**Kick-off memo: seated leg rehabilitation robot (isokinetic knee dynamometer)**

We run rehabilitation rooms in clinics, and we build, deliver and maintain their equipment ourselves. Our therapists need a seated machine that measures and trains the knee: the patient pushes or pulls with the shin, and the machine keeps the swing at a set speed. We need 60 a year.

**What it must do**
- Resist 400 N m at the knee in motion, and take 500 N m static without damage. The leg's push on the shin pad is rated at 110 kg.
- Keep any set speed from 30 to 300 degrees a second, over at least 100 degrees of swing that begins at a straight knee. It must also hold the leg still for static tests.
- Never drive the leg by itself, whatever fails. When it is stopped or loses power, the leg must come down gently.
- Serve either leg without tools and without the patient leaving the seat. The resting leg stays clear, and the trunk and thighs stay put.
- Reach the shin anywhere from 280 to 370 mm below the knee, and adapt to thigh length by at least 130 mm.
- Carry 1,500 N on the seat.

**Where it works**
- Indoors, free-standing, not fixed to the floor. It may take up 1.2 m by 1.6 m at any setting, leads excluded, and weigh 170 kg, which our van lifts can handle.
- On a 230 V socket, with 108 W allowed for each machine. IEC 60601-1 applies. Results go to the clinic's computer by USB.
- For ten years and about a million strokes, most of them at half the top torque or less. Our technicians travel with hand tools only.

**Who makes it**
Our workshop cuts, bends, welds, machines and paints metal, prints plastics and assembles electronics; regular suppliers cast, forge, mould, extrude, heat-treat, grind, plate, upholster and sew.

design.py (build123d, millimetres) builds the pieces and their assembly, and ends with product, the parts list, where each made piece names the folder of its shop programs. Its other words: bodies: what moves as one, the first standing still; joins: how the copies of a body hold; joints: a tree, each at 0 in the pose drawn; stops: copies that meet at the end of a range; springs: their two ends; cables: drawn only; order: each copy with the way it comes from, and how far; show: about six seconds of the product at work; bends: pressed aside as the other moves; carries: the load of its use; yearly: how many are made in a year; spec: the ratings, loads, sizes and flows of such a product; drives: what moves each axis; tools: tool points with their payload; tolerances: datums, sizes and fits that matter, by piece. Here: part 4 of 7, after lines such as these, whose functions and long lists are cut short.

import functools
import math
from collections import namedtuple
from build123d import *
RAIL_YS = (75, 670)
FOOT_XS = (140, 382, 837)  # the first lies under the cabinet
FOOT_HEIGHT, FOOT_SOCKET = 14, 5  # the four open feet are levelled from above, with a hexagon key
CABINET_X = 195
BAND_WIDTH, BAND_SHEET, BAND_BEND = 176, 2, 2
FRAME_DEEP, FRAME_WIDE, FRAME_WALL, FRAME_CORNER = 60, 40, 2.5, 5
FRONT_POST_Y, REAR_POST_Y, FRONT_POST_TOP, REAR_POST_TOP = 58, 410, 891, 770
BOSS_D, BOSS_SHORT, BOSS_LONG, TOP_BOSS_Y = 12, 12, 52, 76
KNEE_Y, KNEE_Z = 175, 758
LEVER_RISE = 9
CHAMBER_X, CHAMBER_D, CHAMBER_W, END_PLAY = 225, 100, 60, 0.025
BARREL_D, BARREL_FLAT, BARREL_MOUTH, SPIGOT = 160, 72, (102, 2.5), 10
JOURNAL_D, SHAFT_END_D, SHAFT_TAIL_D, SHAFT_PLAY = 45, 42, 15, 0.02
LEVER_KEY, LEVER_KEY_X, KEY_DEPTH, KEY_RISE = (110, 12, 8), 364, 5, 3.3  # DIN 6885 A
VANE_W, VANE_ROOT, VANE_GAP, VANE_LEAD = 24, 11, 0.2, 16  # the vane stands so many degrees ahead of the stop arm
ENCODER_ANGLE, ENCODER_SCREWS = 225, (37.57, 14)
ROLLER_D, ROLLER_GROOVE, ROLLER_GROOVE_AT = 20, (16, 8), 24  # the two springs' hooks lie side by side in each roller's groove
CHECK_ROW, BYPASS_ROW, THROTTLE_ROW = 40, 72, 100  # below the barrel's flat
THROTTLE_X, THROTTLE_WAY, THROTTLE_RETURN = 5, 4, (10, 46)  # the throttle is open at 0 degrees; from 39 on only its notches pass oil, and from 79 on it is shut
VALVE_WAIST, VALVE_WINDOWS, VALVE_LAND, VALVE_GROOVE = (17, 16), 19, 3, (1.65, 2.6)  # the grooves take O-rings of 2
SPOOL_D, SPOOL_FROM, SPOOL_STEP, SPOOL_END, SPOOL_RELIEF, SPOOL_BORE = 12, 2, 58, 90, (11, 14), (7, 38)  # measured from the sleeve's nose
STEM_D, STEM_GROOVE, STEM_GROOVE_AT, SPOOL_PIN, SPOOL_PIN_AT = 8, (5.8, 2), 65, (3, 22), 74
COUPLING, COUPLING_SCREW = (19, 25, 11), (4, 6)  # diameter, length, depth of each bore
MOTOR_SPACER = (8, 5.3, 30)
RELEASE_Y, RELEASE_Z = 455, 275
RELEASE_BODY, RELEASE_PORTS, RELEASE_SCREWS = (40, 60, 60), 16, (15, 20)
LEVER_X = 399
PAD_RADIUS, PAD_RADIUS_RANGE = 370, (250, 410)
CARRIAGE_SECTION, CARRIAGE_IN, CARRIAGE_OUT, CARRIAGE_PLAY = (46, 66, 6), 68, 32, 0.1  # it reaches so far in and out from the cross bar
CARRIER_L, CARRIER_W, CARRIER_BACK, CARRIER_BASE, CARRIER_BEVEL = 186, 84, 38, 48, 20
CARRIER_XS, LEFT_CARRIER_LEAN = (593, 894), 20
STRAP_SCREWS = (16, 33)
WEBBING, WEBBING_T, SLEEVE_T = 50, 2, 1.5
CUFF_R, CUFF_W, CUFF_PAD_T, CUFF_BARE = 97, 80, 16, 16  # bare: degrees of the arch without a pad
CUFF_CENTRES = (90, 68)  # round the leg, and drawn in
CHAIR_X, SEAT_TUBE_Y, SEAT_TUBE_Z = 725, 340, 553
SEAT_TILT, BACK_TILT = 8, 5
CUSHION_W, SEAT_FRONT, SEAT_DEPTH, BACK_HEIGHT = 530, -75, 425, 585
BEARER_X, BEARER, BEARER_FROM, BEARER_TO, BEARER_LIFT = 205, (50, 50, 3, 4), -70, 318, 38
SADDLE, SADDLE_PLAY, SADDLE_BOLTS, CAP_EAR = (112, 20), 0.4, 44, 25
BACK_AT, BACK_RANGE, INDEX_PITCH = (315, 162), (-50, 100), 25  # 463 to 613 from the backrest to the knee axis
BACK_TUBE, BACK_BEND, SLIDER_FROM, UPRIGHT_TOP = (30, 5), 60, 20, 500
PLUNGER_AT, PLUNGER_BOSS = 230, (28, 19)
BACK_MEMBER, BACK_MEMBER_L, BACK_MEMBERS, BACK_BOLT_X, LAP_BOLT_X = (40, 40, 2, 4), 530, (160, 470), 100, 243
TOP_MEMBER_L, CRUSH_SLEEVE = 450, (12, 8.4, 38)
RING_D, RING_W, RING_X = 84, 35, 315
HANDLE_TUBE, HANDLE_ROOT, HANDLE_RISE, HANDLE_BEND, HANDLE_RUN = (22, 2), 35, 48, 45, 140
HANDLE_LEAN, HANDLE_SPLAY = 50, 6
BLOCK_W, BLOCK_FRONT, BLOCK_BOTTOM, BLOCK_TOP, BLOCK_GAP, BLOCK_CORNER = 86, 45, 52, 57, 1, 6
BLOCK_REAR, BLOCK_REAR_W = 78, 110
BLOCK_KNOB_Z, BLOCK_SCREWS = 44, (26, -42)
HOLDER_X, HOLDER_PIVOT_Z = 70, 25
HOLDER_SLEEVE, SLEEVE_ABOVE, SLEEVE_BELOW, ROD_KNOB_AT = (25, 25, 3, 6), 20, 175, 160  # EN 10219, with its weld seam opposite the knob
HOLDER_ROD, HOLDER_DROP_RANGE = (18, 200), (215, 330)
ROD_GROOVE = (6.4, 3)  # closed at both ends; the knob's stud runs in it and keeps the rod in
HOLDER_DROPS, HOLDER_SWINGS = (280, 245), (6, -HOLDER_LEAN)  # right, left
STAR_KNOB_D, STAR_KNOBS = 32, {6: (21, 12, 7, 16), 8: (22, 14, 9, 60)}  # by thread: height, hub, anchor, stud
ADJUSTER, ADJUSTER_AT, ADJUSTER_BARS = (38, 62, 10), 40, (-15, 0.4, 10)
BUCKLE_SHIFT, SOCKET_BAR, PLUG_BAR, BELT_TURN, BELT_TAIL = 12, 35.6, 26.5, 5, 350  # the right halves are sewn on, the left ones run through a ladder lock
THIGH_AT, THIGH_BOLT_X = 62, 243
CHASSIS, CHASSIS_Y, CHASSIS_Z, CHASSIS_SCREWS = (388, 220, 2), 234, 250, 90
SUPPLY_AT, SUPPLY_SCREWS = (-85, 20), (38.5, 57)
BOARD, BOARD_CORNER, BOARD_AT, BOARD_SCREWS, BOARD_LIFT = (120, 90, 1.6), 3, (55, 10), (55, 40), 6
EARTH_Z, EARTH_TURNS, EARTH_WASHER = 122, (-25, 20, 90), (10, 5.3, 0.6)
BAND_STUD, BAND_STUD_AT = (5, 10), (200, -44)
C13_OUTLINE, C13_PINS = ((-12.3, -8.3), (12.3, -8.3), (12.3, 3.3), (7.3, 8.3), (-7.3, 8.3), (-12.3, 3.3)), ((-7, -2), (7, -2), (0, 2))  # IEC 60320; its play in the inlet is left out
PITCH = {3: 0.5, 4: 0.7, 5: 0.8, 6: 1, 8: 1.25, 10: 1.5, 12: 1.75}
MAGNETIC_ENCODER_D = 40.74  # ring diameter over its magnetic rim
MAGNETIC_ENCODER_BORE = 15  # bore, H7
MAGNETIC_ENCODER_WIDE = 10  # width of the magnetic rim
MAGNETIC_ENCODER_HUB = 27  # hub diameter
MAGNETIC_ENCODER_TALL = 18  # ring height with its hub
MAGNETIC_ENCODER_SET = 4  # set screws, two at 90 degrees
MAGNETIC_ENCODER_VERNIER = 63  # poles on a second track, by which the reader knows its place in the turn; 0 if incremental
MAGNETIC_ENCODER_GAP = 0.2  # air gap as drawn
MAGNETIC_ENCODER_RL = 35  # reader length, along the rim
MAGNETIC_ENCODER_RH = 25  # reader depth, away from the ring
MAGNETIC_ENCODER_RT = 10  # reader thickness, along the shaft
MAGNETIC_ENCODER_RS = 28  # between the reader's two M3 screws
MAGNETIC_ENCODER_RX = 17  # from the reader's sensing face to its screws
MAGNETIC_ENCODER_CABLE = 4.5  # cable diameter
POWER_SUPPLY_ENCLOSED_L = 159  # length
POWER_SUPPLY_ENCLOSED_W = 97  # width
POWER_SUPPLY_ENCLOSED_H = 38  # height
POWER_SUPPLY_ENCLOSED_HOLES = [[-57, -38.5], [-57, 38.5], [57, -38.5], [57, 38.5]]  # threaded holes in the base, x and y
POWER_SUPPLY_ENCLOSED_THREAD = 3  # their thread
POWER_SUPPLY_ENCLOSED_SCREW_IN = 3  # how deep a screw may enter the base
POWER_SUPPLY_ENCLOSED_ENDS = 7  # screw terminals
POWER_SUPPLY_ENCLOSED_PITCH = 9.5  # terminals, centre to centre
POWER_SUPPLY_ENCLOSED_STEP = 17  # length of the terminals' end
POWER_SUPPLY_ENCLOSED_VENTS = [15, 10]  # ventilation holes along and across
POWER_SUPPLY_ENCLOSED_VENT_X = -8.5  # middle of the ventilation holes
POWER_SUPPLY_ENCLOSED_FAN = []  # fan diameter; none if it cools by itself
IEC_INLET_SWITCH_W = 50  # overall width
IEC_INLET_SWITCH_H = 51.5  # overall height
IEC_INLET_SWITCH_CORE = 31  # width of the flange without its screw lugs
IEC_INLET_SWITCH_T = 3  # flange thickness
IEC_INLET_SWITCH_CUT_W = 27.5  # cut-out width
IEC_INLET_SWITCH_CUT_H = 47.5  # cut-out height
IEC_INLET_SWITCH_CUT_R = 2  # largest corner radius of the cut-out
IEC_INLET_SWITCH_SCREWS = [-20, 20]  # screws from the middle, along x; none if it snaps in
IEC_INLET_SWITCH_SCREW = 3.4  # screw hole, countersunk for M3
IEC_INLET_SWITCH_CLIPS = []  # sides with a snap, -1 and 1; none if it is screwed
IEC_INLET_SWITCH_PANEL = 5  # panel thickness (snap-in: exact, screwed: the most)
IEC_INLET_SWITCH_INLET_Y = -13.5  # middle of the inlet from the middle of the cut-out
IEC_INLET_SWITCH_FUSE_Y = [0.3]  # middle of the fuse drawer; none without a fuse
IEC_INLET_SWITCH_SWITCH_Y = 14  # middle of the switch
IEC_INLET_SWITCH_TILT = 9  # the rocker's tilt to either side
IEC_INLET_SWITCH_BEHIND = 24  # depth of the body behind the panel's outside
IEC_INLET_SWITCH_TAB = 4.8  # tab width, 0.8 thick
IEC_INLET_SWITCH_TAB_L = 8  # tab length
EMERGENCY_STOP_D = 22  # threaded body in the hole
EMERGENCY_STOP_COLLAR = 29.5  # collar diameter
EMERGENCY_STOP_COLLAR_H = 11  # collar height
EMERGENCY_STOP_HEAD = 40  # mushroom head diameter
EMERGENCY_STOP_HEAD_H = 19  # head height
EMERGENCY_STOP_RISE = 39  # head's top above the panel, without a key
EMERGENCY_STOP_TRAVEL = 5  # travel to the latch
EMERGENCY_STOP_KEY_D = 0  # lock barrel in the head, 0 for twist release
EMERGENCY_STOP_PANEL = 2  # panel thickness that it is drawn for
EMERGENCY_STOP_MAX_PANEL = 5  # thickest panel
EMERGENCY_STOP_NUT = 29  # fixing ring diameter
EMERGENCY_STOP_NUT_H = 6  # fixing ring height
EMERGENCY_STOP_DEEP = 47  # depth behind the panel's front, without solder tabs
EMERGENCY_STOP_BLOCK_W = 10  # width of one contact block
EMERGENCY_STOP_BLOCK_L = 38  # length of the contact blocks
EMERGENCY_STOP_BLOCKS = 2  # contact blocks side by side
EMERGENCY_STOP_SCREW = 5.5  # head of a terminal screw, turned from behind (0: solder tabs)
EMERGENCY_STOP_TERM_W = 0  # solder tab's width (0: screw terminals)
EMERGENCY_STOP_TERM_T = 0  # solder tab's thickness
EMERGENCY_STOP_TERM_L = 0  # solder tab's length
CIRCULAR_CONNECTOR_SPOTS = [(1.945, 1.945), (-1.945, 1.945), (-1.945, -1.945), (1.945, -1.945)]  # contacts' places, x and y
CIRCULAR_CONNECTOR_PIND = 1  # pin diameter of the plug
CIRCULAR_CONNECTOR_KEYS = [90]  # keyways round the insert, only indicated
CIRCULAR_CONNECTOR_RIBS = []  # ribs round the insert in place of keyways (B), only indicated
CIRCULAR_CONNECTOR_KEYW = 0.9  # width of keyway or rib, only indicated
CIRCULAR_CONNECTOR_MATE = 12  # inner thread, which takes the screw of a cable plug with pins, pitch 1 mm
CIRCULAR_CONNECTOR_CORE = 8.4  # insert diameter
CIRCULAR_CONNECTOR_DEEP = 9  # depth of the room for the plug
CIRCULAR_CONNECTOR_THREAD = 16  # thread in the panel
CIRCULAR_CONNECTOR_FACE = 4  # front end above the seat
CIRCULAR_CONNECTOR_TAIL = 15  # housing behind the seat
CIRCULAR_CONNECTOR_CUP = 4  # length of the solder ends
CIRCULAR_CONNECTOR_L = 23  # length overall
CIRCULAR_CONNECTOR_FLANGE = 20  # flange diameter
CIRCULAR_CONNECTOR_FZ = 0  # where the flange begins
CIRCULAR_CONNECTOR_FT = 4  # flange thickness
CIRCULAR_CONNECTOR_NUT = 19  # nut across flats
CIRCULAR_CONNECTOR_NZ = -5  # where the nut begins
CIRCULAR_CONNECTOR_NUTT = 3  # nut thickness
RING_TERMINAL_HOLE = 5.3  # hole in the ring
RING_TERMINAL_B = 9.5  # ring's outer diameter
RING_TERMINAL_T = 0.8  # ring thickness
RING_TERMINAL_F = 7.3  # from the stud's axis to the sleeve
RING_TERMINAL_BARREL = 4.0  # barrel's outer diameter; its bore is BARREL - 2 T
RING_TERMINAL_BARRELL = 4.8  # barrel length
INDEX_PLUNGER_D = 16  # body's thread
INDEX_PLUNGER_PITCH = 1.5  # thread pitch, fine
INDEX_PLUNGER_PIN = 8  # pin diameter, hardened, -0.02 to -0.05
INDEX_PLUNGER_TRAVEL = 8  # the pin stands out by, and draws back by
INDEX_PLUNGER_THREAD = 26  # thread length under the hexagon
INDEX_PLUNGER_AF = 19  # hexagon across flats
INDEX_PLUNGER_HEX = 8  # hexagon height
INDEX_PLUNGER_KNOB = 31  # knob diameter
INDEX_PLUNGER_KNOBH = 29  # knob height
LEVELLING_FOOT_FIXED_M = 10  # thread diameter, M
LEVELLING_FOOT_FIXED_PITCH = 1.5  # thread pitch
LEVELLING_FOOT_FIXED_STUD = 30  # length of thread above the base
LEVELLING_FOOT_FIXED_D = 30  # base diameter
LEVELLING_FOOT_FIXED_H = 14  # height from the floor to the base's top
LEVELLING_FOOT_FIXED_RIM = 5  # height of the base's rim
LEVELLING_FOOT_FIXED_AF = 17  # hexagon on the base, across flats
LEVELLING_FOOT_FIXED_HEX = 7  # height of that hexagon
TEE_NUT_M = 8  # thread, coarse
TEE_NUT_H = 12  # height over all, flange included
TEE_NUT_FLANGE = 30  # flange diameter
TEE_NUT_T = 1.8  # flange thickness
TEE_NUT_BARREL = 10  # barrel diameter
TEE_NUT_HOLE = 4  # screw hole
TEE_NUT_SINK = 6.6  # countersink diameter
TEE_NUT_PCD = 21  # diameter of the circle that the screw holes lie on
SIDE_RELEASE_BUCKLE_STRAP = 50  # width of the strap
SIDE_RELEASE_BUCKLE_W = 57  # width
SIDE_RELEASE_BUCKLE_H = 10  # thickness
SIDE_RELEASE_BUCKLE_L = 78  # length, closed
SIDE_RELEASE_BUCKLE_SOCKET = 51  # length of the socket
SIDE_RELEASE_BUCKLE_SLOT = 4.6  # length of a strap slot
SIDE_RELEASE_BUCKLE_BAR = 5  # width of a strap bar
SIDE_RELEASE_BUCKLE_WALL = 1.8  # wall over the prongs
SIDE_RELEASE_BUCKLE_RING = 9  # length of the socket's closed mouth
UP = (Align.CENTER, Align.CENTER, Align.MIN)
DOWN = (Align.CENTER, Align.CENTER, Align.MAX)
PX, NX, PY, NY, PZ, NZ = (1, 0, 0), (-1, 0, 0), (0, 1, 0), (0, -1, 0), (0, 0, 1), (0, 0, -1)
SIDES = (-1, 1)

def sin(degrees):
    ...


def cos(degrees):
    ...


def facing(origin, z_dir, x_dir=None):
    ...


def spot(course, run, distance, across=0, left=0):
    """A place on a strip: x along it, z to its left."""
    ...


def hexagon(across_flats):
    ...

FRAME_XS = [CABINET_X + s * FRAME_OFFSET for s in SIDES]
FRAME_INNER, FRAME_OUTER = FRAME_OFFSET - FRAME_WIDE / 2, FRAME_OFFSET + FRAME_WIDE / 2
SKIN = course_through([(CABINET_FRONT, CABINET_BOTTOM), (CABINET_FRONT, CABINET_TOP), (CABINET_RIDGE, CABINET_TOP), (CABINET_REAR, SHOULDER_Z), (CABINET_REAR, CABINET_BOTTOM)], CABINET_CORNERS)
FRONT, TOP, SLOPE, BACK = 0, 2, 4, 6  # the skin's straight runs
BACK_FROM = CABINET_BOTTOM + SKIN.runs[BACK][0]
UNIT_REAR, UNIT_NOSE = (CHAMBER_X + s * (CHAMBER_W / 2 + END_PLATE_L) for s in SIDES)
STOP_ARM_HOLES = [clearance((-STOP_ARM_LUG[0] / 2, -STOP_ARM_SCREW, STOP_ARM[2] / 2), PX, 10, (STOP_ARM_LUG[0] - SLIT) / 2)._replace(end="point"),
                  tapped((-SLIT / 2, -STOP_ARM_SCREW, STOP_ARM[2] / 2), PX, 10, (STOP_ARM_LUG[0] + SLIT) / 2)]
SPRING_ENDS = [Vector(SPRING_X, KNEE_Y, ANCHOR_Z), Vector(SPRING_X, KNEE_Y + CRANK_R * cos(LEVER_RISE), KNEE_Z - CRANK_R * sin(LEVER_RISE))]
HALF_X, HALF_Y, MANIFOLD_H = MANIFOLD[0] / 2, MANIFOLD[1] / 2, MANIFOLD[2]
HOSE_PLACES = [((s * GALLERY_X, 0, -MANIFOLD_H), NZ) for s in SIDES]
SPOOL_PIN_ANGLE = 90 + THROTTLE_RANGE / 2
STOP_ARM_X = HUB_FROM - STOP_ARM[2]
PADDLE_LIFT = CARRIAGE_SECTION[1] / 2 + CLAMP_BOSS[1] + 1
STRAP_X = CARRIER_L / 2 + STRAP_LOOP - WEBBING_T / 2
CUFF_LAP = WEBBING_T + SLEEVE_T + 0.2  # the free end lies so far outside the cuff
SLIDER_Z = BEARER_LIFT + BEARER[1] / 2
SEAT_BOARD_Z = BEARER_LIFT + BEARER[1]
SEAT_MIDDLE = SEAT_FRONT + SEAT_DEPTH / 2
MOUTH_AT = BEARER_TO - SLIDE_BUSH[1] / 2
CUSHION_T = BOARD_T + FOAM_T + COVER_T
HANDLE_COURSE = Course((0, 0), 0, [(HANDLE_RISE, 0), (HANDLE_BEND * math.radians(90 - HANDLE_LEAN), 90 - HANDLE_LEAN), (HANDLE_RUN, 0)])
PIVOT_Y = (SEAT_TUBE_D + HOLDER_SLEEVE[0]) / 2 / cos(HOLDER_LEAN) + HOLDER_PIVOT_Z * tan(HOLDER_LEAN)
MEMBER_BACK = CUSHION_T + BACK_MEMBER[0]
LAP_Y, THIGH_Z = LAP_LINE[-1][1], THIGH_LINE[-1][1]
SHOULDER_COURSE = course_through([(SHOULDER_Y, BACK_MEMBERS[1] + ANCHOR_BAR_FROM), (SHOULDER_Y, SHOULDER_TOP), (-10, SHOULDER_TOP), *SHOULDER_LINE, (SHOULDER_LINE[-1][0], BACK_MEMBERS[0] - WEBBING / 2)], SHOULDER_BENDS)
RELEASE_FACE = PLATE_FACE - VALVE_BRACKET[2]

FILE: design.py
def make_magnetic_encoder_reader():
    face = MAGNETIC_ENCODER_D / 2 + MAGNETIC_ENCODER_GAP
    with BuildPart() as reader:
        with Locations((face, 0, 0)):
            Box(MAGNETIC_ENCODER_RH, MAGNETIC_ENCODER_RL, MAGNETIC_ENCODER_RT, align=(Align.MIN, Align.CENTER, Align.MIN))
        fillet(reader.edges().filter_by(Axis.Z), 1.5)
        chamfer(reader.faces().sort_by(Axis.Z)[-1].edges(), 0.5)
        for wide, deep in ((3.4, MAGNETIC_ENCODER_RT), (5.8, 3.2)):  # slots for M3 socket heads, to set the air gap
            with BuildSketch(Plane.XY.offset(MAGNETIC_ENCODER_RT)):
                with Locations((face + MAGNETIC_ENCODER_RX, -MAGNETIC_ENCODER_RS / 2), (face + MAGNETIC_ENCODER_RX, MAGNETIC_ENCODER_RS / 2)):
                    SlotCenterToCenter(2, wide)
            extrude(amount=-deep, mode=Mode.SUBTRACT)
        with Locations(Location((face + MAGNETIC_ENCODER_RH, 0, MAGNETIC_ENCODER_RT / 2), (0, 90, 0))):
            Cylinder(MAGNETIC_ENCODER_CABLE / 2 + 1.2, 4, align=(Align.CENTER, Align.CENTER, Align.MIN))  # the cable's sleeve
        with Locations((face + 4, 0, MAGNETIC_ENCODER_RT)):
            Cylinder(1, 0.6, mode=Mode.SUBTRACT)  # marks the sensing point
    return reader.part


def make_magnetic_encoder_ring():
    up = (Align.CENTER, Align.CENTER, Align.MIN)
    with BuildPart() as ring:
        Cylinder(MAGNETIC_ENCODER_D / 2, MAGNETIC_ENCODER_WIDE, align=up)
        for z in (0, MAGNETIC_ENCODER_WIDE - 0.4):  # the edges of the magnetic rim, 1.5 mm thick
            with BuildSketch(Plane.XY.offset(z)):
                Circle(MAGNETIC_ENCODER_D / 2 - 1.5)
                Circle(MAGNETIC_ENCODER_D / 2 - 1.8, mode=Mode.SUBTRACT)
            extrude(amount=0.4, mode=Mode.SUBTRACT)
        if MAGNETIC_ENCODER_VERNIER:
            with BuildSketch(Plane.XY.offset(MAGNETIC_ENCODER_WIDE / 2 - 0.15)):  # parts the two tracks
                Circle(MAGNETIC_ENCODER_D / 2 + 1)
                Circle(MAGNETIC_ENCODER_D / 2 - 0.2, mode=Mode.SUBTRACT)
            extrude(amount=0.3, mode=Mode.SUBTRACT)
        Cylinder(MAGNETIC_ENCODER_HUB / 2, MAGNETIC_ENCODER_TALL, align=up)
        chamfer(ring.edges().group_by(Axis.Z)[-1], 0.5)
        Cylinder(MAGNETIC_ENCODER_BORE / 2, MAGNETIC_ENCODER_TALL, align=up, mode=Mode.SUBTRACT)
        for turn in (0, 90):
            with Locations(Location((0, 0, MAGNETIC_ENCODER_WIDE + 4), (-turn, 90 - turn, 0))):
                Cylinder(MAGNETIC_ENCODER_SET / 2, MAGNETIC_ENCODER_HUB, align=up, mode=Mode.SUBTRACT)
    return ring.part


def make_magnetic_encoder_cable():
    with BuildPart() as cable:
        with Locations(Location((MAGNETIC_ENCODER_D / 2 + MAGNETIC_ENCODER_GAP + MAGNETIC_ENCODER_RH + 4, 0, MAGNETIC_ENCODER_RT / 2), (0, 90, 0))):
            Cylinder(MAGNETIC_ENCODER_CABLE / 2, 40, align=(Align.CENTER, Align.CENTER, Align.MIN))  # its first 40 mm
    return cable.part


def make_power_supply_enclosed_supply():
    edge = POWER_SUPPLY_ENCLOSED_L / 2 - POWER_SUPPLY_ENCLOSED_STEP  # the cover ends here, the terminals begin
    side = -POWER_SUPPLY_ENCLOSED_W / 2 + 3 + POWER_SUPPLY_ENCLOSED_ENDS * POWER_SUPPLY_ENCLOSED_PITCH / 2  # middle of the terminals
    low = Align.CENTER, Align.CENTER, Align.MIN
    with BuildPart() as supply:
        with Locations((-POWER_SUPPLY_ENCLOSED_STEP / 2, 0, 0)):
            Box(POWER_SUPPLY_ENCLOSED_L - POWER_SUPPLY_ENCLOSED_STEP, POWER_SUPPLY_ENCLOSED_W, POWER_SUPPLY_ENCLOSED_H, align=low)
        Box(POWER_SUPPLY_ENCLOSED_L, POWER_SUPPLY_ENCLOSED_W, 1.5, align=low)
        with Locations((edge + POWER_SUPPLY_ENCLOSED_STEP / 2 - 1, side, 0)):
            Box(POWER_SUPPLY_ENCLOSED_STEP - 2, POWER_SUPPLY_ENCLOSED_ENDS * POWER_SUPPLY_ENCLOSED_PITCH + 1.5, POWER_SUPPLY_ENCLOSED_H - 13, align=low)
        with Locations(*[(edge + POWER_SUPPLY_ENCLOSED_STEP / 2 - 1, side + (k - POWER_SUPPLY_ENCLOSED_ENDS / 2) * POWER_SUPPLY_ENCLOSED_PITCH, 0) for k in range(POWER_SUPPLY_ENCLOSED_ENDS + 1)]):
            Box(POWER_SUPPLY_ENCLOSED_STEP - 2, 1.5, POWER_SUPPLY_ENCLOSED_H - 5, align=low)
        with Locations(*[(edge + POWER_SUPPLY_ENCLOSED_STEP / 2, side + (k + 0.5 - POWER_SUPPLY_ENCLOSED_ENDS / 2) * POWER_SUPPLY_ENCLOSED_PITCH, POWER_SUPPLY_ENCLOSED_H - 13) for k in range(POWER_SUPPLY_ENCLOSED_ENDS)]):
            Cylinder(POWER_SUPPLY_ENCLOSED_PITCH * 0.35, 2.5, align=low)  # terminal screws
        with Locations(*[(edge + POWER_SUPPLY_ENCLOSED_STEP / 2, side + (k + 0.5 - POWER_SUPPLY_ENCLOSED_ENDS / 2) * POWER_SUPPLY_ENCLOSED_PITCH, POWER_SUPPLY_ENCLOSED_H - 10.5) for k in range(POWER_SUPPLY_ENCLOSED_ENDS)]):
            Box(POWER_SUPPLY_ENCLOSED_PITCH * 0.6, 1, 1.6, mode=Mode.SUBTRACT)
        with Locations(Location((edge, POWER_SUPPLY_ENCLOSED_W / 2 - 5, POWER_SUPPLY_ENCLOSED_H / 2), (0, 90, 0))):
            Cylinder(2.5, 4, align=low)  # trims the output voltage
        with Locations((POWER_SUPPLY_ENCLOSED_VENT_X, 0, POWER_SUPPLY_ENCLOSED_H)):
            with GridLocations(8, 8, *POWER_SUPPLY_ENCLOSED_VENTS):
                Cylinder(2.5, 2, mode=Mode.SUBTRACT)
        for fan in POWER_SUPPLY_ENCLOSED_FAN:
            with BuildSketch(Plane.XY.offset(POWER_SUPPLY_ENCLOSED_H)):
                with Locations((-POWER_SUPPLY_ENCLOSED_L / 2 + fan / 2 + 8, 0)):
                    for r in (1, 0.78, 0.56):
                        Circle(r * fan / 2)
                        Circle(r * fan / 2 - 4, mode=Mode.SUBTRACT)
                    Rectangle(fan, 3, mode=Mode.SUBTRACT)
                    Rectangle(3, fan, mode=Mode.SUBTRACT)
            extrude(amount=-1, mode=Mode.SUBTRACT)
        with Locations(*[(x, y, 0) for x, y in POWER_SUPPLY_ENCLOSED_HOLES]):
            Cylinder(POWER_SUPPLY_ENCLOSED_THREAD / 2, POWER_SUPPLY_ENCLOSED_SCREW_IN, align=low, mode=Mode.SUBTRACT)
    return supply.part


def make_power_supply_enclosed_terminal_cover():
    edge = POWER_SUPPLY_ENCLOSED_L / 2 - POWER_SUPPLY_ENCLOSED_STEP
    with BuildPart() as cover:
        with Locations((edge + 0.3, -POWER_SUPPLY_ENCLOSED_W / 2 + 3 + POWER_SUPPLY_ENCLOSED_ENDS * POWER_SUPPLY_ENCLOSED_PITCH / 2, POWER_SUPPLY_ENCLOSED_H - 0.5)):
            Box(POWER_SUPPLY_ENCLOSED_STEP - 0.3, POWER_SUPPLY_ENCLOSED_ENDS * POWER_SUPPLY_ENCLOSED_PITCH + 1.5, 1.2, align=(Align.MIN, Align.CENTER, Align.MAX))
        with Locations((POWER_SUPPLY_ENCLOSED_L / 2, -POWER_SUPPLY_ENCLOSED_W / 2 + 3 + POWER_SUPPLY_ENCLOSED_ENDS * POWER_SUPPLY_ENCLOSED_PITCH / 2, POWER_SUPPLY_ENCLOSED_H - 0.5)):
            Box(1.2, POWER_SUPPLY_ENCLOSED_ENDS * POWER_SUPPLY_ENCLOSED_PITCH + 1.5, 7, align=(Align.MAX, Align.CENTER, Align.MAX))
    return cover.part


def make_iec_inlet_switch_inlet():
    floor = IEC_INLET_SWITCH_T - 16.5  # the pins stand on it
    with BuildPart() as inlet:
        with BuildSketch():
            RectangleRounded(IEC_INLET_SWITCH_CORE, IEC_INLET_SWITCH_H, 2)
            for x in IEC_INLET_SWITCH_SCREWS:
                with Locations((x, 0)):
                    Circle(IEC_INLET_SWITCH_W / 2 - abs(x))
            make_hull()
        extrude(amount=IEC_INLET_SWITCH_T)
        with BuildSketch():
            RectangleRounded(IEC_INLET_SWITCH_CUT_W - 0.4, IEC_INLET_SWITCH_CUT_H - 0.4, IEC_INLET_SWITCH_CUT_R + 0.3)
        extrude(amount=-IEC_INLET_SWITCH_BEHIND)
        with BuildSketch(Plane.XY.offset(IEC_INLET_SWITCH_T)):
            with Locations((0, IEC_INLET_SWITCH_INLET_Y)):
                Polygon(*C13_OUTLINE, align=None)
        extrude(amount=-16.5, mode=Mode.SUBTRACT)
        with Locations((-7, IEC_INLET_SWITCH_INLET_Y - 2, floor - 0.5), (7, IEC_INLET_SWITCH_INLET_Y - 2, floor - 0.5), (0, IEC_INLET_SWITCH_INLET_Y + 2, floor - 0.5)):
            Box(2, 4, 15.5, align=(Align.CENTER, Align.CENTER, Align.MIN))
        with Locations((-7, IEC_INLET_SWITCH_INLET_Y - 2, -IEC_INLET_SWITCH_BEHIND), (7, IEC_INLET_SWITCH_INLET_Y - 2, -IEC_INLET_SWITCH_BEHIND), (0, IEC_INLET_SWITCH_INLET_Y + 2, -IEC_INLET_SWITCH_BEHIND), *[(x, IEC_INLET_SWITCH_SWITCH_Y + y, -IEC_INLET_SWITCH_BEHIND) for x in (-4, 4) for y in (-3.5, 3.5)]):
            Box(0.8, IEC_INLET_SWITCH_TAB, 2 * IEC_INLET_SWITCH_TAB_L)
        with Locations((0, IEC_INLET_SWITCH_SWITCH_Y, IEC_INLET_SWITCH_T)):
            Box(19.2, 13, 18, mode=Mode.SUBTRACT)  # the rocker's well
        for x in IEC_INLET_SWITCH_SCREWS:
            with Locations((x, 0, IEC_INLET_SWITCH_T)):
                CounterSinkHole(IEC_INLET_SWITCH_SCREW / 2, 3.2)
        for side in IEC_INLET_SWITCH_CLIPS:  # snaps that spring out behind the panel
            with BuildSketch(Plane.XZ):
                Polygon((side * (IEC_INLET_SWITCH_CUT_W / 2 - 0.5), -IEC_INLET_SWITCH_PANEL - 0.1), (side * (IEC_INLET_SWITCH_CUT_W / 2 + 1), -IEC_INLET_SWITCH_PANEL - 0.1), (side * (IEC_INLET_SWITCH_CUT_W / 2 - 0.5), -IEC_INLET_SWITCH_PANEL - 7), align=None)
            extrude(amount=4, both=True)
        for y in IEC_INLET_SWITCH_FUSE_Y:
            with BuildSketch(Plane.XY.offset(IEC_INLET_SWITCH_T)):
                with Locations((0, y)):
                    Rectangle(24, 8)
                    Rectangle(23, 7, mode=Mode.SUBTRACT)
                with Locations((0, y - 3)):
                    Rectangle(7, 2)  # notch to pull the drawer out
            extrude(amount=-1.5, mode=Mode.SUBTRACT)
    return inlet.part


def make_iec_inlet_switch_rocker():
    with BuildPart() as rocker:
        with BuildSketch(Plane.XZ):
            Polygon((-8.8, 3.2), (0, 1.8), (8.8, 3.2), (8.2, -3), (-8.2, -3), align=None)
        extrude(amount=6.3, both=True)
    return rocker.part.moved(Location((0, IEC_INLET_SWITCH_SWITCH_Y, IEC_INLET_SWITCH_T - 1), (0, -IEC_INLET_SWITCH_TILT, 0)))


def make_emergency_stop_body():
    with BuildPart() as body:
        Cylinder(EMERGENCY_STOP_COLLAR / 2, EMERGENCY_STOP_COLLAR_H, align=(Align.CENTER, Align.CENTER, Align.MIN))
        fillet(body.edges().group_by(Axis.Z)[-1], 1.2)
        Cylinder(EMERGENCY_STOP_D / 2, EMERGENCY_STOP_MAX_PANEL + EMERGENCY_STOP_NUT_H + 2, rotation=(180, 0, 0), align=(Align.CENTER, Align.CENTER, Align.MIN))
        with Locations((0, 0, EMERGENCY_STOP_COLLAR_H)):
            Cylinder(0.41 * EMERGENCY_STOP_D + 0.15, 2 * EMERGENCY_STOP_TRAVEL + 2, mode=Mode.SUBTRACT)  # the head's stem slides here
    return body.part


def make_emergency_stop_head():
    with BuildPart() as head:
        with Locations((0, 0, EMERGENCY_STOP_RISE - EMERGENCY_STOP_HEAD_H / 2)):
            Cylinder(EMERGENCY_STOP_HEAD / 2, EMERGENCY_STOP_HEAD_H)
        fillet(head.edges().group_by(Axis.Z)[-1], 0.5 * EMERGENCY_STOP_HEAD_H)
        fillet(head.edges().group_by(Axis.Z)[0], 1.5)
        with Locations((0, 0, EMERGENCY_STOP_COLLAR_H - 0.8)):
            Cylinder(0.41 * EMERGENCY_STOP_D, EMERGENCY_STOP_RISE - EMERGENCY_STOP_COLLAR_H - 2, align=(Align.CENTER, Align.CENTER, Align.MIN))
        if EMERGENCY_STOP_KEY_D:
            with Locations((0, 0, EMERGENCY_STOP_RISE - 1)):
                Cylinder(EMERGENCY_STOP_KEY_D / 2, 5, align=(Align.CENTER, Align.CENTER, Align.MIN))
            with Locations((0, 0, EMERGENCY_STOP_RISE + 4)):
                Box(2, 0.55 * EMERGENCY_STOP_KEY_D, 6, mode=Mode.SUBTRACT)  # keyway
        else:
            with BuildSketch(Plane.XY.offset(EMERGENCY_STOP_RISE)):  # arrows that show the way to turn
                for a in (0, 120, 240):
                    SlotArc(CenterArc((0, 0), 0.19 * EMERGENCY_STOP_HEAD, a, 60), 0.035 * EMERGENCY_STOP_HEAD)
                    with Locations(Location((0.19 * EMERGENCY_STOP_HEAD * math.cos(math.radians(a)), 0.19 * EMERGENCY_STOP_HEAD * math.sin(math.radians(a)), 0), (0, 0, a + 30))):
                        RegularPolygon(0.07 * EMERGENCY_STOP_HEAD, 3)
            extrude(amount=-0.7, mode=Mode.SUBTRACT)
    return head.part


def make_emergency_stop_nut():
    with BuildPart() as nut:
        with Locations((0, 0, -EMERGENCY_STOP_PANEL - EMERGENCY_STOP_NUT_H / 2)):
            Cylinder(EMERGENCY_STOP_NUT / 2, EMERGENCY_STOP_NUT_H)
            with PolarLocations(EMERGENCY_STOP_NUT / 2, 12):
                Cylinder(0.05 * EMERGENCY_STOP_NUT, EMERGENCY_STOP_NUT_H, mode=Mode.SUBTRACT)
            Cylinder(EMERGENCY_STOP_D / 2, EMERGENCY_STOP_NUT_H, mode=Mode.SUBTRACT)
    return nut.part


def make_emergency_stop_contacts():
    top = -EMERGENCY_STOP_MAX_PANEL - EMERGENCY_STOP_NUT_H - 2
    with BuildPart() as contacts:
        with Locations((0, 0, top - 3)):
            Box(EMERGENCY_STOP_COLLAR, EMERGENCY_STOP_COLLAR, 6)  # coupling on the body's end
        fillet(contacts.edges().filter_by(Axis.Z), 2)
        with Locations((0, 0, (top - 6 - EMERGENCY_STOP_DEEP) / 2)):
            with GridLocations(EMERGENCY_STOP_BLOCK_W, 0, EMERGENCY_STOP_BLOCKS, 1):
                Box(EMERGENCY_STOP_BLOCK_W - 0.3, EMERGENCY_STOP_BLOCK_L, EMERGENCY_STOP_DEEP + top - 6)
        if EMERGENCY_STOP_SCREW:
            with GridLocations(EMERGENCY_STOP_BLOCK_W, EMERGENCY_STOP_BLOCK_L, EMERGENCY_STOP_BLOCKS, 2):
                with Locations((0, 0, 8 - EMERGENCY_STOP_DEEP)):
                    Box(4.5, 12, 4.5, mode=Mode.SUBTRACT)  # the wire goes in at the block's end
            with GridLocations(EMERGENCY_STOP_BLOCK_W, EMERGENCY_STOP_BLOCK_L - 10, EMERGENCY_STOP_BLOCKS, 2):
                with Locations((0, 0, -EMERGENCY_STOP_DEEP)):
                    Cylinder(EMERGENCY_STOP_SCREW / 2 + 0.5, 6, mode=Mode.SUBTRACT)
                with Locations((0, 0, 2.2 - EMERGENCY_STOP_DEEP)):
                    Cylinder(EMERGENCY_STOP_SCREW / 2, 2.4)  # terminal screw, sunk
                with Locations((0, 0, 1 - EMERGENCY_STOP_DEEP)):
                    Box(EMERGENCY_STOP_SCREW, 1, 1.6, mode=Mode.SUBTRACT)
        else:
            with Locations((0, 0, -EMERGENCY_STOP_DEEP - EMERGENCY_STOP_TERM_L / 2)):
                with GridLocations(EMERGENCY_STOP_BLOCK_W, EMERGENCY_STOP_BLOCK_L - 1.6 * EMERGENCY_STOP_TERM_W, EMERGENCY_STOP_BLOCKS, 2):
                    Box(EMERGENCY_STOP_TERM_W, EMERGENCY_STOP_TERM_T, EMERGENCY_STOP_TERM_L)
    return contacts.part


def make_circular_connector_shell():
    with BuildPart() as shell:
        with Locations((0, 0, -CIRCULAR_CONNECTOR_TAIL)):
            Cylinder(CIRCULAR_CONNECTOR_THREAD / 2, CIRCULAR_CONNECTOR_TAIL + CIRCULAR_CONNECTOR_FACE, align=(Align.CENTER, Align.CENTER, Align.MIN))
        with Locations((0, 0, CIRCULAR_CONNECTOR_FZ)):
            Cylinder(CIRCULAR_CONNECTOR_FLANGE / 2, CIRCULAR_CONNECTOR_FT, align=(Align.CENTER, Align.CENTER, Align.MIN))
        chamfer(shell.faces().sort_by(Axis.Z)[-1].edges(), 0.4)
        Cylinder(CIRCULAR_CONNECTOR_MATE / 2, 3 * CIRCULAR_CONNECTOR_L, mode=Mode.SUBTRACT)
    return shell.part


def make_circular_connector_insert():
    with BuildPart() as insert:
        with Locations((0, 0, -CIRCULAR_CONNECTOR_TAIL)):
            Cylinder(CIRCULAR_CONNECTOR_MATE / 2 - 0.03, CIRCULAR_CONNECTOR_TAIL + CIRCULAR_CONNECTOR_FACE - CIRCULAR_CONNECTOR_DEEP, align=(Align.CENTER, Align.CENTER, Align.MIN))
            Cylinder(CIRCULAR_CONNECTOR_CORE / 2, CIRCULAR_CONNECTOR_TAIL + CIRCULAR_CONNECTOR_FACE - 0.5, align=(Align.CENTER, Align.CENTER, Align.MIN))
        for turn in CIRCULAR_CONNECTOR_KEYS:  # keyways of the coding
            with Locations(Location((0, 0, CIRCULAR_CONNECTOR_FACE), (0, 0, turn)) * Location((CIRCULAR_CONNECTOR_CORE / 2, 0, 0))):
                Box(0.7, CIRCULAR_CONNECTOR_KEYW, 2 * CIRCULAR_CONNECTOR_DEEP, mode=Mode.SUBTRACT)
        for turn in CIRCULAR_CONNECTOR_RIBS:  # coding B has a rib instead, so that no A plug enters
            with Locations(Location((0, 0, CIRCULAR_CONNECTOR_FACE - 0.5 - CIRCULAR_CONNECTOR_DEEP / 2), (0, 0, turn)) * Location((CIRCULAR_CONNECTOR_CORE / 2, 0, 0))):
                Box(1.2, CIRCULAR_CONNECTOR_KEYW, CIRCULAR_CONNECTOR_DEEP)
        with Locations(*CIRCULAR_CONNECTOR_SPOTS):
            Cylinder(CIRCULAR_CONNECTOR_PIND / 2 + 0.23, 3 * CIRCULAR_CONNECTOR_L, mode=Mode.SUBTRACT)
    return insert.part


def make_circular_connector_contacts():
    with BuildPart() as contacts:
        with BuildSketch(Plane.XY.offset(-CIRCULAR_CONNECTOR_TAIL - CIRCULAR_CONNECTOR_CUP)):
            with Locations(*CIRCULAR_CONNECTOR_SPOTS):
                Circle(CIRCULAR_CONNECTOR_PIND / 2 + 0.2)
        extrude(amount=CIRCULAR_CONNECTOR_L - 0.8)
        for z, depth in ((CIRCULAR_CONNECTOR_FACE - 0.8, -CIRCULAR_CONNECTOR_DEEP), (-CIRCULAR_CONNECTOR_TAIL - CIRCULAR_CONNECTOR_CUP, CIRCULAR_CONNECTOR_CUP - 0.8)):  # for the plug's pins, and for the solder
            with BuildSketch(Plane.XY.offset(z)):
                with Locations(*CIRCULAR_CONNECTOR_SPOTS):
                    Circle(CIRCULAR_CONNECTOR_PIND / 2 + 0.02)
            extrude(amount=depth, mode=Mode.SUBTRACT)
    return contacts.part


def make_circular_connector_nut():
    with BuildPart() as nut:
        with BuildSketch(Plane.XY.offset(CIRCULAR_CONNECTOR_NZ)):
            RegularPolygon(CIRCULAR_CONNECTOR_NUT / 2, 6, major_radius=False)
            Circle(CIRCULAR_CONNECTOR_THREAD / 2 + 0.04, mode=Mode.SUBTRACT)
        extrude(amount=CIRCULAR_CONNECTOR_NUTT)
    return nut.part


def make_ring_terminal_terminal():
    with BuildPart() as terminal:
        with BuildSketch():
            Circle(RING_TERMINAL_B / 2)
            with Locations((RING_TERMINAL_F / 2 - 0.1, 0)):
                Rectangle(RING_TERMINAL_F - 0.2, 0.85 * RING_TERMINAL_BARREL)  # the neck, which runs into the barrel
            Circle(RING_TERMINAL_HOLE / 2, mode=Mode.SUBTRACT)
        extrude(amount=RING_TERMINAL_T)
        with BuildSketch(Plane.YZ.offset(RING_TERMINAL_F - 0.8)):
            with Locations((0, RING_TERMINAL_BARREL / 2)):
                Circle(RING_TERMINAL_BARREL / 2)
                Circle(RING_TERMINAL_BARREL / 2 - RING_TERMINAL_T, mode=Mode.SUBTRACT)
        extrude(amount=RING_TERMINAL_BARRELL)
    return terminal.part


def make_index_plunger_body():
    with BuildPart() as body:
        Cylinder(INDEX_PLUNGER_D / 2, INDEX_PLUNGER_THREAD, align=(Align.CENTER, Align.CENTER, Align.MAX))
        chamfer(body.edges().group_by(Axis.Z)[0], 0.6 * INDEX_PLUNGER_PITCH)
        with BuildSketch():
            RegularPolygon(INDEX_PLUNGER_AF / 2, 6, major_radius=False)
        extrude(amount=INDEX_PLUNGER_HEX)
        Cylinder(INDEX_PLUNGER_PIN / 2 + 0.03, 4 * INDEX_PLUNGER_THREAD, mode=Mode.SUBTRACT)
    return body.part


def make_index_plunger_plunger():
    low, r = INDEX_PLUNGER_HEX + 0.3, INDEX_PLUNGER_KNOB / 2  # the knob's underside
    with BuildPart() as plunger:
        with Locations((0, 0, -INDEX_PLUNGER_THREAD - INDEX_PLUNGER_TRAVEL)):
            Cylinder(INDEX_PLUNGER_PIN / 2, INDEX_PLUNGER_THREAD + INDEX_PLUNGER_TRAVEL + low + 1, align=(Align.CENTER, Align.CENTER, Align.MIN))
        chamfer(plunger.edges().group_by(Axis.Z)[0], 0.08 * INDEX_PLUNGER_PIN)
        with BuildSketch(Plane.XZ):
            with BuildLine():
                neck = Spline((0.62 * r, low), (0.94 * r, low + 0.55 * INDEX_PLUNGER_KNOBH), tangents=((-0.1, 1), (1, 0.9)))
                rim = ThreePointArc(neck @ 1, (r, low + 0.65 * INDEX_PLUNGER_KNOBH), (0.93 * r, low + 0.76 * INDEX_PLUNGER_KNOBH))
                crown = Spline(rim @ 1, (0, low + INDEX_PLUNGER_KNOBH), tangents=((-0.6, 0.5), (-1, 0)))
                Polyline(crown @ 1, (0, low), neck @ 0)
            make_face()
        revolve(axis=Axis.Z)
    return plunger.part


def make_levelling_foot_fixed_stud():
    with BuildPart() as stud:
        with Locations((0, 0, 3 - LEVELLING_FOOT_FIXED_H)):  # moulded into the base to 3 mm above the floor
            Cylinder(LEVELLING_FOOT_FIXED_M / 2, LEVELLING_FOOT_FIXED_STUD + LEVELLING_FOOT_FIXED_H - 3, align=(Align.CENTER, Align.CENTER, Align.MIN))
        chamfer(stud.edges().sort_by(Axis.Z)[-1], LEVELLING_FOOT_FIXED_PITCH * 0.6)
        extrude(Pos(0, 0, LEVELLING_FOOT_FIXED_STUD) * hexagon(FOOT_SOCKET), amount=-FOOT_SOCKET, mode=Mode.SUBTRACT)
    return stud.part


def make_levelling_foot_fixed_base():
    with BuildPart() as base:
        with Locations((0, 0, -LEVELLING_FOOT_FIXED_H)):
            Cylinder(LEVELLING_FOOT_FIXED_D / 2, LEVELLING_FOOT_FIXED_RIM, align=(Align.CENTER, Align.CENTER, Align.MIN))
            fillet(base.edges().sort_by(Axis.Z)[-1], LEVELLING_FOOT_FIXED_RIM * 0.4)
            chamfer(base.edges().sort_by(Axis.Z)[0], 0.6)
            with Locations((0, 0, LEVELLING_FOOT_FIXED_RIM)):
                Cone(LEVELLING_FOOT_FIXED_D * 0.36, LEVELLING_FOOT_FIXED_AF * 0.58, 2, align=(Align.CENTER, Align.CENTER, Align.MIN))
        with BuildSketch():
            RegularPolygon(LEVELLING_FOOT_FIXED_AF / 2, 6, major_radius=False)
        extrude(amount=-LEVELLING_FOOT_FIXED_HEX)
        with Locations((0, 0, 3 - LEVELLING_FOOT_FIXED_H)):
            Cylinder(LEVELLING_FOOT_FIXED_M / 2, LEVELLING_FOOT_FIXED_H, align=(Align.CENTER, Align.CENTER, Align.MIN), mode=Mode.SUBTRACT)
    return base.part


def make_tee_nut_nut():
    with BuildPart() as nut:
        Cylinder(TEE_NUT_FLANGE / 2, TEE_NUT_T, align=(Align.CENTER, Align.CENTER, Align.MIN))
        with Locations((0, 0, TEE_NUT_T)):
            Cylinder(TEE_NUT_BARREL / 2, TEE_NUT_H, align=(Align.CENTER, Align.CENTER, Align.MAX))
            with PolarLocations(TEE_NUT_PCD / 2, 3):
                CounterSinkHole(TEE_NUT_HOLE / 2, TEE_NUT_SINK / 2, depth=TEE_NUT_T, counter_sink_angle=90)
        Cylinder(TEE_NUT_M / 2, 3 * TEE_NUT_H, mode=Mode.SUBTRACT)  # the thread, at its major diameter
    return nut.part


@functools.cache
def shoulder_screw(size):
    """The shoulder's end lies on z = 0."""
    with BuildPart() as screw:
        with Locations((0, 0, size.length)):
            Cylinder(size.head / 2, size.high, align=UP)
        chamfer(screw.edges().group_by(Axis.Z)[-1], 0.04 * size.head)
        extrude(Pos(0, 0, size.length + size.high) * hexagon(size.key), amount=-size.socket, mode=Mode.SUBTRACT)
        Cylinder(size.d / 2, size.length, align=UP)
        chamfer(screw.edges().group_by(Axis.Z)[0], 0.03 * size.d)
        Cylinder(size.neck / 2, size.neck_length, align=DOWN)
        with Locations((0, 0, -size.neck_length)):
            Cylinder(size.m / 2, size.thread - size.neck_length, align=DOWN)
        chamfer(screw.edges().group_by(Axis.Z)[0], 0.6 * PITCH[size.m])
    return screw.part


def make_side_release_buckle_socket():
    deep = SIDE_RELEASE_BUCKLE_SOCKET - 1.6 * SIDE_RELEASE_BUCKLE_BAR - SIDE_RELEASE_BUCKLE_SLOT  # the pocket for the prongs
    with BuildPart() as socket:
        with BuildSketch():
            with Locations((-SIDE_RELEASE_BUCKLE_SOCKET / 2, 0)):
                RectangleRounded(SIDE_RELEASE_BUCKLE_SOCKET, SIDE_RELEASE_BUCKLE_W, 0.1 * SIDE_RELEASE_BUCKLE_W)
            for side in (-1, 1):  # bays where fingers reach the prongs
                with Locations((-SIDE_RELEASE_BUCKLE_RING - 0.45 * (deep - SIDE_RELEASE_BUCKLE_RING), side * SIDE_RELEASE_BUCKLE_W * 0.62)):
                    Ellipse(0.42 * (deep - SIDE_RELEASE_BUCKLE_RING), 0.27 * SIDE_RELEASE_BUCKLE_W, mode=Mode.SUBTRACT)
        extrude(amount=SIDE_RELEASE_BUCKLE_H)
        with BuildSketch(Plane.XZ):  # side view: thinner towards the strap
            Polygon((0, 0), (0, SIDE_RELEASE_BUCKLE_H), (-deep * 0.7, SIDE_RELEASE_BUCKLE_H), (-SIDE_RELEASE_BUCKLE_SOCKET, 0.72 * SIDE_RELEASE_BUCKLE_H), (-SIDE_RELEASE_BUCKLE_SOCKET, 0.28 * SIDE_RELEASE_BUCKLE_H), (-deep * 0.7, 0), align=None)
        extrude(amount=SIDE_RELEASE_BUCKLE_W, both=True, mode=Mode.INTERSECT)
        fillet(socket.faces().sort_by(Axis.Z)[-1].edges() + socket.faces().sort_by(Axis.Z)[0].edges(), 0.06 * SIDE_RELEASE_BUCKLE_H)
        with Locations((-deep / 2, 0, SIDE_RELEASE_BUCKLE_H / 2)):
            Box(deep, 0.84 * SIDE_RELEASE_BUCKLE_W, SIDE_RELEASE_BUCKLE_H - 2 * SIDE_RELEASE_BUCKLE_WALL, mode=Mode.SUBTRACT)
        with Locations((-SIDE_RELEASE_BUCKLE_RING - 0.43 * (deep - SIDE_RELEASE_BUCKLE_RING), 0, SIDE_RELEASE_BUCKLE_H / 2)):  # the windows at the sides
            Box(0.86 * (deep - SIDE_RELEASE_BUCKLE_RING), SIDE_RELEASE_BUCKLE_W + 1, SIDE_RELEASE_BUCKLE_H - 2 * SIDE_RELEASE_BUCKLE_WALL, mode=Mode.SUBTRACT)
        with Locations((-SIDE_RELEASE_BUCKLE_SOCKET + SIDE_RELEASE_BUCKLE_BAR + SIDE_RELEASE_BUCKLE_SLOT / 2, 0)):
            Box(SIDE_RELEASE_BUCKLE_SLOT, SIDE_RELEASE_BUCKLE_STRAP + 1, 3 * SIDE_RELEASE_BUCKLE_H, mode=Mode.SUBTRACT)
    return socket.part


def make_side_release_buckle_plug():
    tip, base = SIDE_RELEASE_BUCKLE_SOCKET - 1.6 * SIDE_RELEASE_BUCKLE_BAR - SIDE_RELEASE_BUCKLE_SLOT - 1, SIDE_RELEASE_BUCKLE_L - SIDE_RELEASE_BUCKLE_SOCKET
    arm, thick = 0.42 * SIDE_RELEASE_BUCKLE_W - 0.2, 0.09 * SIDE_RELEASE_BUCKLE_W
    with BuildPart() as plug:
        with BuildSketch(Plane.XY.offset(SIDE_RELEASE_BUCKLE_WALL + 0.2)):
            for side in (-1, 1):  # prongs, each with a shoulder behind the socket's mouth
                with BuildLine():
                    Polyline((1, side * (arm - thick)), (1, side * arm), (-SIDE_RELEASE_BUCKLE_RING - 0.2, side * arm), (-SIDE_RELEASE_BUCKLE_RING - 0.2, side * SIDE_RELEASE_BUCKLE_W / 2))
                    Spline((-SIDE_RELEASE_BUCKLE_RING - 0.2, side * SIDE_RELEASE_BUCKLE_W / 2), (-0.5 * (SIDE_RELEASE_BUCKLE_RING + tip), side * 0.47 * SIDE_RELEASE_BUCKLE_W), (-tip, side * 0.24 * SIDE_RELEASE_BUCKLE_W))
                    Polyline((-tip, side * 0.24 * SIDE_RELEASE_BUCKLE_W), (-tip, side * 0.17 * SIDE_RELEASE_BUCKLE_W), (-0.5 * (SIDE_RELEASE_BUCKLE_RING + tip), side * (arm - thick)), (1, side * (arm - thick)))
                make_face()
            with Locations((1 - tip * 0.42, 0)):
                Rectangle(tip * 0.84, 0.12 * SIDE_RELEASE_BUCKLE_W)  # the guide between them
        extrude(amount=SIDE_RELEASE_BUCKLE_H - 2 * SIDE_RELEASE_BUCKLE_WALL - 0.4)
        with BuildSketch(Plane.XZ):  # side view of the half that stays outside
            Polygon((0.1, 0), (0.1, SIDE_RELEASE_BUCKLE_H), (0.2 * base, SIDE_RELEASE_BUCKLE_H), (base, 0.7 * SIDE_RELEASE_BUCKLE_H), (base, 0.3 * SIDE_RELEASE_BUCKLE_H), (0.2 * base, 0), align=None)
        extrude(amount=SIDE_RELEASE_BUCKLE_W / 2, both=True)
        fillet(plug.edges().group_by(Axis.X)[-1].filter_by(Axis.Z), 0.1 * SIDE_RELEASE_BUCKLE_W)
        with Locations(*[(base - SIDE_RELEASE_BUCKLE_BAR - SIDE_RELEASE_BUCKLE_SLOT / 2 - k * (SIDE_RELEASE_BUCKLE_BAR + SIDE_RELEASE_BUCKLE_SLOT), 0) for k in (0, 1)]):
            Box(SIDE_RELEASE_BUCKLE_SLOT, SIDE_RELEASE_BUCKLE_STRAP + 1, 3 * SIDE_RELEASE_BUCKLE_H, mode=Mode.SUBTRACT)
    return plug.part


# ======== Where the pieces stand


def axle(x):
    return facing((x, KNEE_Y, KNEE_Z), PX, PY)


def shaft_at(x):
    return axle(x) * Rot(0, 0, -LEVER_RISE)


def keyed_at(x):
    """On the shaft, with x toward the key and the lever."""
    return shaft_at(x) * Rot(0, 0, 180)


def lever_at(radius):
    return LEVER * facing((radius, 0, 0), PX, PY)


def bar_at(x):
    return LEVER * facing((PAD_RADIUS, x - LEVER_X, 0), PY, PZ)


def tube_at(x):
    return facing((x, SEAT_TUBE_Y, SEAT_TUBE_Z), PX, PY)


def on_skin(run, distance, across=0, out=0):
    return Location(Plane.YZ) * Pos(0, 0, CABINET_X) * spot(SKIN, run, distance, across, out)


def way(place, direction=PZ):
    """A direction of that place, in the product's frame."""
    return [round(v, 5) for v in (place * Pos(direction)).position - place.position]

def point(place, x=0, y=0, z=0):
    return [round(v, 3) for v in (place * Pos(x, y, z)).position]


FLIP = Rot(180, 0, 0)
LEVER = facing((LEVER_X, KNEE_Y, KNEE_Z), (0, sin(LEVER_RISE), cos(LEVER_RISE)), (0, -cos(LEVER_RISE), sin(LEVER_RISE)))
CLAMP, CARRIAGE_AT = LEVER * Pos(PAD_RADIUS, 0, 0), lever_at(PAD_RADIUS - CARRIAGE_IN)
PADDLE = CLAMP * Pos(0, 0, PADDLE_LIFT)
CARRIERS = [Location(bar_at(x).position, (turn, 0, 0)) for x, turn in zip(CARRIER_XS, (180 - LEVER_RISE, -LEFT_CARRIER_LEAN))]
CUFFS = [carrier * Pos(0, 0, centre) * Rot(90, 0, 0) for carrier, centre in zip(CARRIERS, CUFF_CENTRES)]
STRAP_PLATES = [carrier * facing((-CARRIER_L / 2, 0, STRAP_SCREWS[1]), NX, NY) for carrier in CARRIERS]
BUCKLES = [carrier * facing((CARRIER_L / 2, 0, STRAP_SCREWS[1]), PX, PZ) for carrier in CARRIERS]
TAIL = CARRIERS[0] * facing((CUFF_R - STRAP_X, -20, CUFF_CENTRES[0] + CUFF_R + CUFF_LAP + WEBBING_T), PX, PY)
SEAT = Location((CHAIR_X, SEAT_TUBE_Y, SEAT_TUBE_Z), (-SEAT_TILT, 0, 0))
SEAT_CUSHION = SEAT * Pos(0, SEAT_MIDDLE, SEAT_BOARD_Z)
BACKREST = SEAT * Location((0, *BACK_AT), (-BACK_TILT, 0, 0))
BACK_CUSHION = BACKREST * facing((0, CUSHION_T, BACK_HEIGHT / 2), NY, PX)
MEMBER_ENDS = [BACKREST * facing((s * length / 2, CUSHION_T + BACK_MEMBER[0] / 2, z), (s, 0, 0), PZ) for length, z in zip((TOP_MEMBER_L, BACK_MEMBER_L), BACK_MEMBERS[::-1]) for s in SIDES]
BEARERS = [SEAT * Pos(s * BEARER_X, 0, 0) for s in SIDES]
SADDLES = [bearer * facing((-SADDLE[1] / 2, 0, 0), PX, PY) for bearer in BEARERS]
BACK_TUBES = [bearer * facing((0, SLIDER_FROM, SLIDER_Z), PX, PY) for bearer in BEARERS]
PLUNGER = BEARERS[1] * facing((0, PLUNGER_AT, BEARER_LIFT - PLUNGER_BOSS[1]), NZ, PX)
SHOULDERS = [BACKREST * facing((s * BACK_BOLT_X, 0, 0), PX, PY) for s in SIDES]
LAP = BACKREST * Pos(0, 0, BACK_MEMBERS[0])
THIGHS = [SEAT * Pos(0, THIGH_AT, 0) * Rot(0, 0, turn) * Rot(90, 0, 0) for turn in (180, 0)]
BELT_BUCKLES = [belt * facing((BUCKLE_SHIFT, at + out * WEBBING_T / 2, 0), (0, out, 0), PX) for belt, at, out in ((LAP, LAP_Y, -1), (THIGHS[1], THIGH_Z, 1))]
ADJUSTERS = [shoulder * spot(SHOULDER_COURSE, 8, ADJUSTER_AT, left=-WEBBING_T / 2) * FLIP for shoulder in SHOULDERS]
LAP_ANCHORS = [LAP * facing((s * LAP_BOLT_X, MEMBER_BACK, 0), PY, (s, 0, 0)) for s in SIDES]
THIGH_ANCHORS = [SEAT * facing((s * THIGH_BOLT_X, THIGH_AT, SEAT_BOARD_Z), NZ, (s, 0, 0)) for s in SIDES]
SHOULDER_ANCHORS = [BACKREST * facing((s * BACK_BOLT_X, MEMBER_BACK, BACK_MEMBERS[1]), PY, PZ) for s in SIDES]
HANDLES = [facing((CHAIR_X + s * RING_X, SEAT_TUBE_Y, SEAT_TUBE_Z), NX, (0, sin(HANDLE_LEAN), cos(HANDLE_LEAN))) * Pos(HANDLE_ROOT, 0, 0) * Rot(-s * HANDLE_SPLAY, 0, 0) for s in SIDES]
GRIPS = [handle * spot(HANDLE_COURSE, 2, HANDLE_RUN) * Rot(0, 90, 0) for handle in HANDLES]
BLOCK = tube_at(CHAIR_X)
BLOCK_KNOB = BLOCK * facing((-BLOCK_FRONT, BLOCK_KNOB_Z, 0), NX)
PIVOTS = [facing((CHAIR_X + s * BLOCK_REAR_W / 2, SEAT_TUBE_Y + PIVOT_Y, SEAT_TUBE_Z + HOLDER_PIVOT_Z), (s, 0, 0)) for s in SIDES]
HOLDERS = [Location((CHAIR_X + s * HOLDER_X, SEAT_TUBE_Y + PIVOT_Y, SEAT_TUBE_Z + HOLDER_PIVOT_Z), (swing, 0, 0)) for s, swing in zip(SIDES, HOLDER_SWINGS)]
ROD_KNOBS = [holder * facing((-s * (HOLDER_ROD[0] / 2 - ROD_GROOVE[1] + STAR_KNOBS[6][3]), 0, -ROD_KNOB_AT), (-s, 0, 0)) for s, holder in zip(SIDES, HOLDERS)]
THREAD_BOSSES = [*[bearer * facing((0, MOUTH_AT, BEARER_LIFT), NZ) for bearer in BEARERS],
                 *[holder * facing((-s * HOLDER_SLEEVE[0] / 2, 0, -ROD_KNOB_AT), (-s, 0, 0)) for s, holder in zip(SIDES, HOLDERS)]]
TUBE_DOWELS = [*[bearer * facing((0, 0, -SADDLE_BOLTS), PZ) for bearer in BEARERS], BLOCK * facing((SADDLE_BOLTS, 0, 0), NX)]
ANKLES = [holder * facing((0, 0, -drop), (0, 0, -s), (s, 0, 0)) for s, holder, drop in zip(SIDES, HOLDERS, HOLDER_DROPS)]
FEET = [Pos(x, y, FOOT_HEIGHT) for y in RAIL_YS for x in FOOT_XS]
CHAMBER_FACES = [facing((CHAMBER_X + s * CHAMBER_W / 2, KNEE_Y, KNEE_Z), (s, 0, 0), PY) for s in SIDES]
VANE = shaft_at(CHAMBER_X) * Rot(0, 0, VANE_LEAD)
HUB_ENDS = [VANE * facing((0, 0, s * CHAMBER_W / 2), (0, 0, s), PX) for s in SIDES]
KEY = keyed_at(LEVER_KEY_X) * facing((SHAFT_END_D / 2 - KEY_DEPTH, 0, 0), PX, PZ)
ARM_SCREW = keyed_at(STOP_ARM_X) * facing(STOP_ARM_HOLES[0].at, NX)
ENCODER = axle(UNIT_REAR) * Rot(0, 0, ENCODER_ANGLE) * FLIP
SPRING = facing(SPRING_ENDS[0], SPRING_ENDS[1] - SPRING_ENDS[0], PX)
ROLLERS = [facing(end, (-s, 0, 0)) * Pos(0, 0, -ROLLER_GROOVE_AT) for s, end in zip(SIDES, SPRING_ENDS)]
MANIFOLD_AT = Pos(CHAMBER_X, KNEE_Y, KNEE_Z - BARREL_FLAT)
VALVE = MANIFOLD_AT * facing((THROTTLE_X, VALVE_WINDOWS, -THROTTLE_ROW), NY, PX)
SPOOL_ARM = VALVE * Rot(0, 0, SPOOL_PIN_ANGLE) * facing((-STEM_D / 2, 0, SPOOL_PIN_AT), PX)
COUPLING_AT = VALVE * Pos(0, 0, SPOOL_END - COUPLING[2])
MOTOR = MANIFOLD_AT * facing((THROTTLE_X, -HALF_Y - MOTOR_SPACER[2], -THROTTLE_ROW), PY, NX)
RELEASE = facing((RELEASE_FACE, RELEASE_Y, RELEASE_Z), PX, PY)
FITTINGS = [MANIFOLD_AT * facing(*place) for place in HOSE_PLACES] + [RELEASE * facing((-RELEASE_BODY[1] / 2, s * RELEASE_PORTS, -22), NX) for s in SIDES]
PANEL = facing((CABINET_X - FRAME_INNER + BOSS_SHORT, CHASSIS_Y, CHASSIS_Z), NX, NY)
SUPPLY = PANEL * Pos(*SUPPLY_AT) * Rot(0, 0, -90)
BOARD_PLACE = PANEL * Pos(*BOARD_AT, BOARD_LIFT)
EARTH = facing((FRAME_XS[0], REAR_POST_Y - FRAME_DEEP / 2 - BOSS_SHORT, EARTH_Z), NY, PX)
BAND_EARTH = on_skin(BACK, BACK_FROM - BAND_STUD_AT[0], BAND_STUD_AT[1], -BAND_SHEET) * FLIP
TERMINALS = [*[EARTH * Pos(0, 0, k * RING_TERMINAL_T) * Rot(0, 0, turn) for k, turn in enumerate(EARTH_TURNS)], BAND_EARTH]
EARTH_WASHERS = [terminal * Pos(0, 0, RING_TERMINAL_T) for terminal in TERMINALS[2:]]
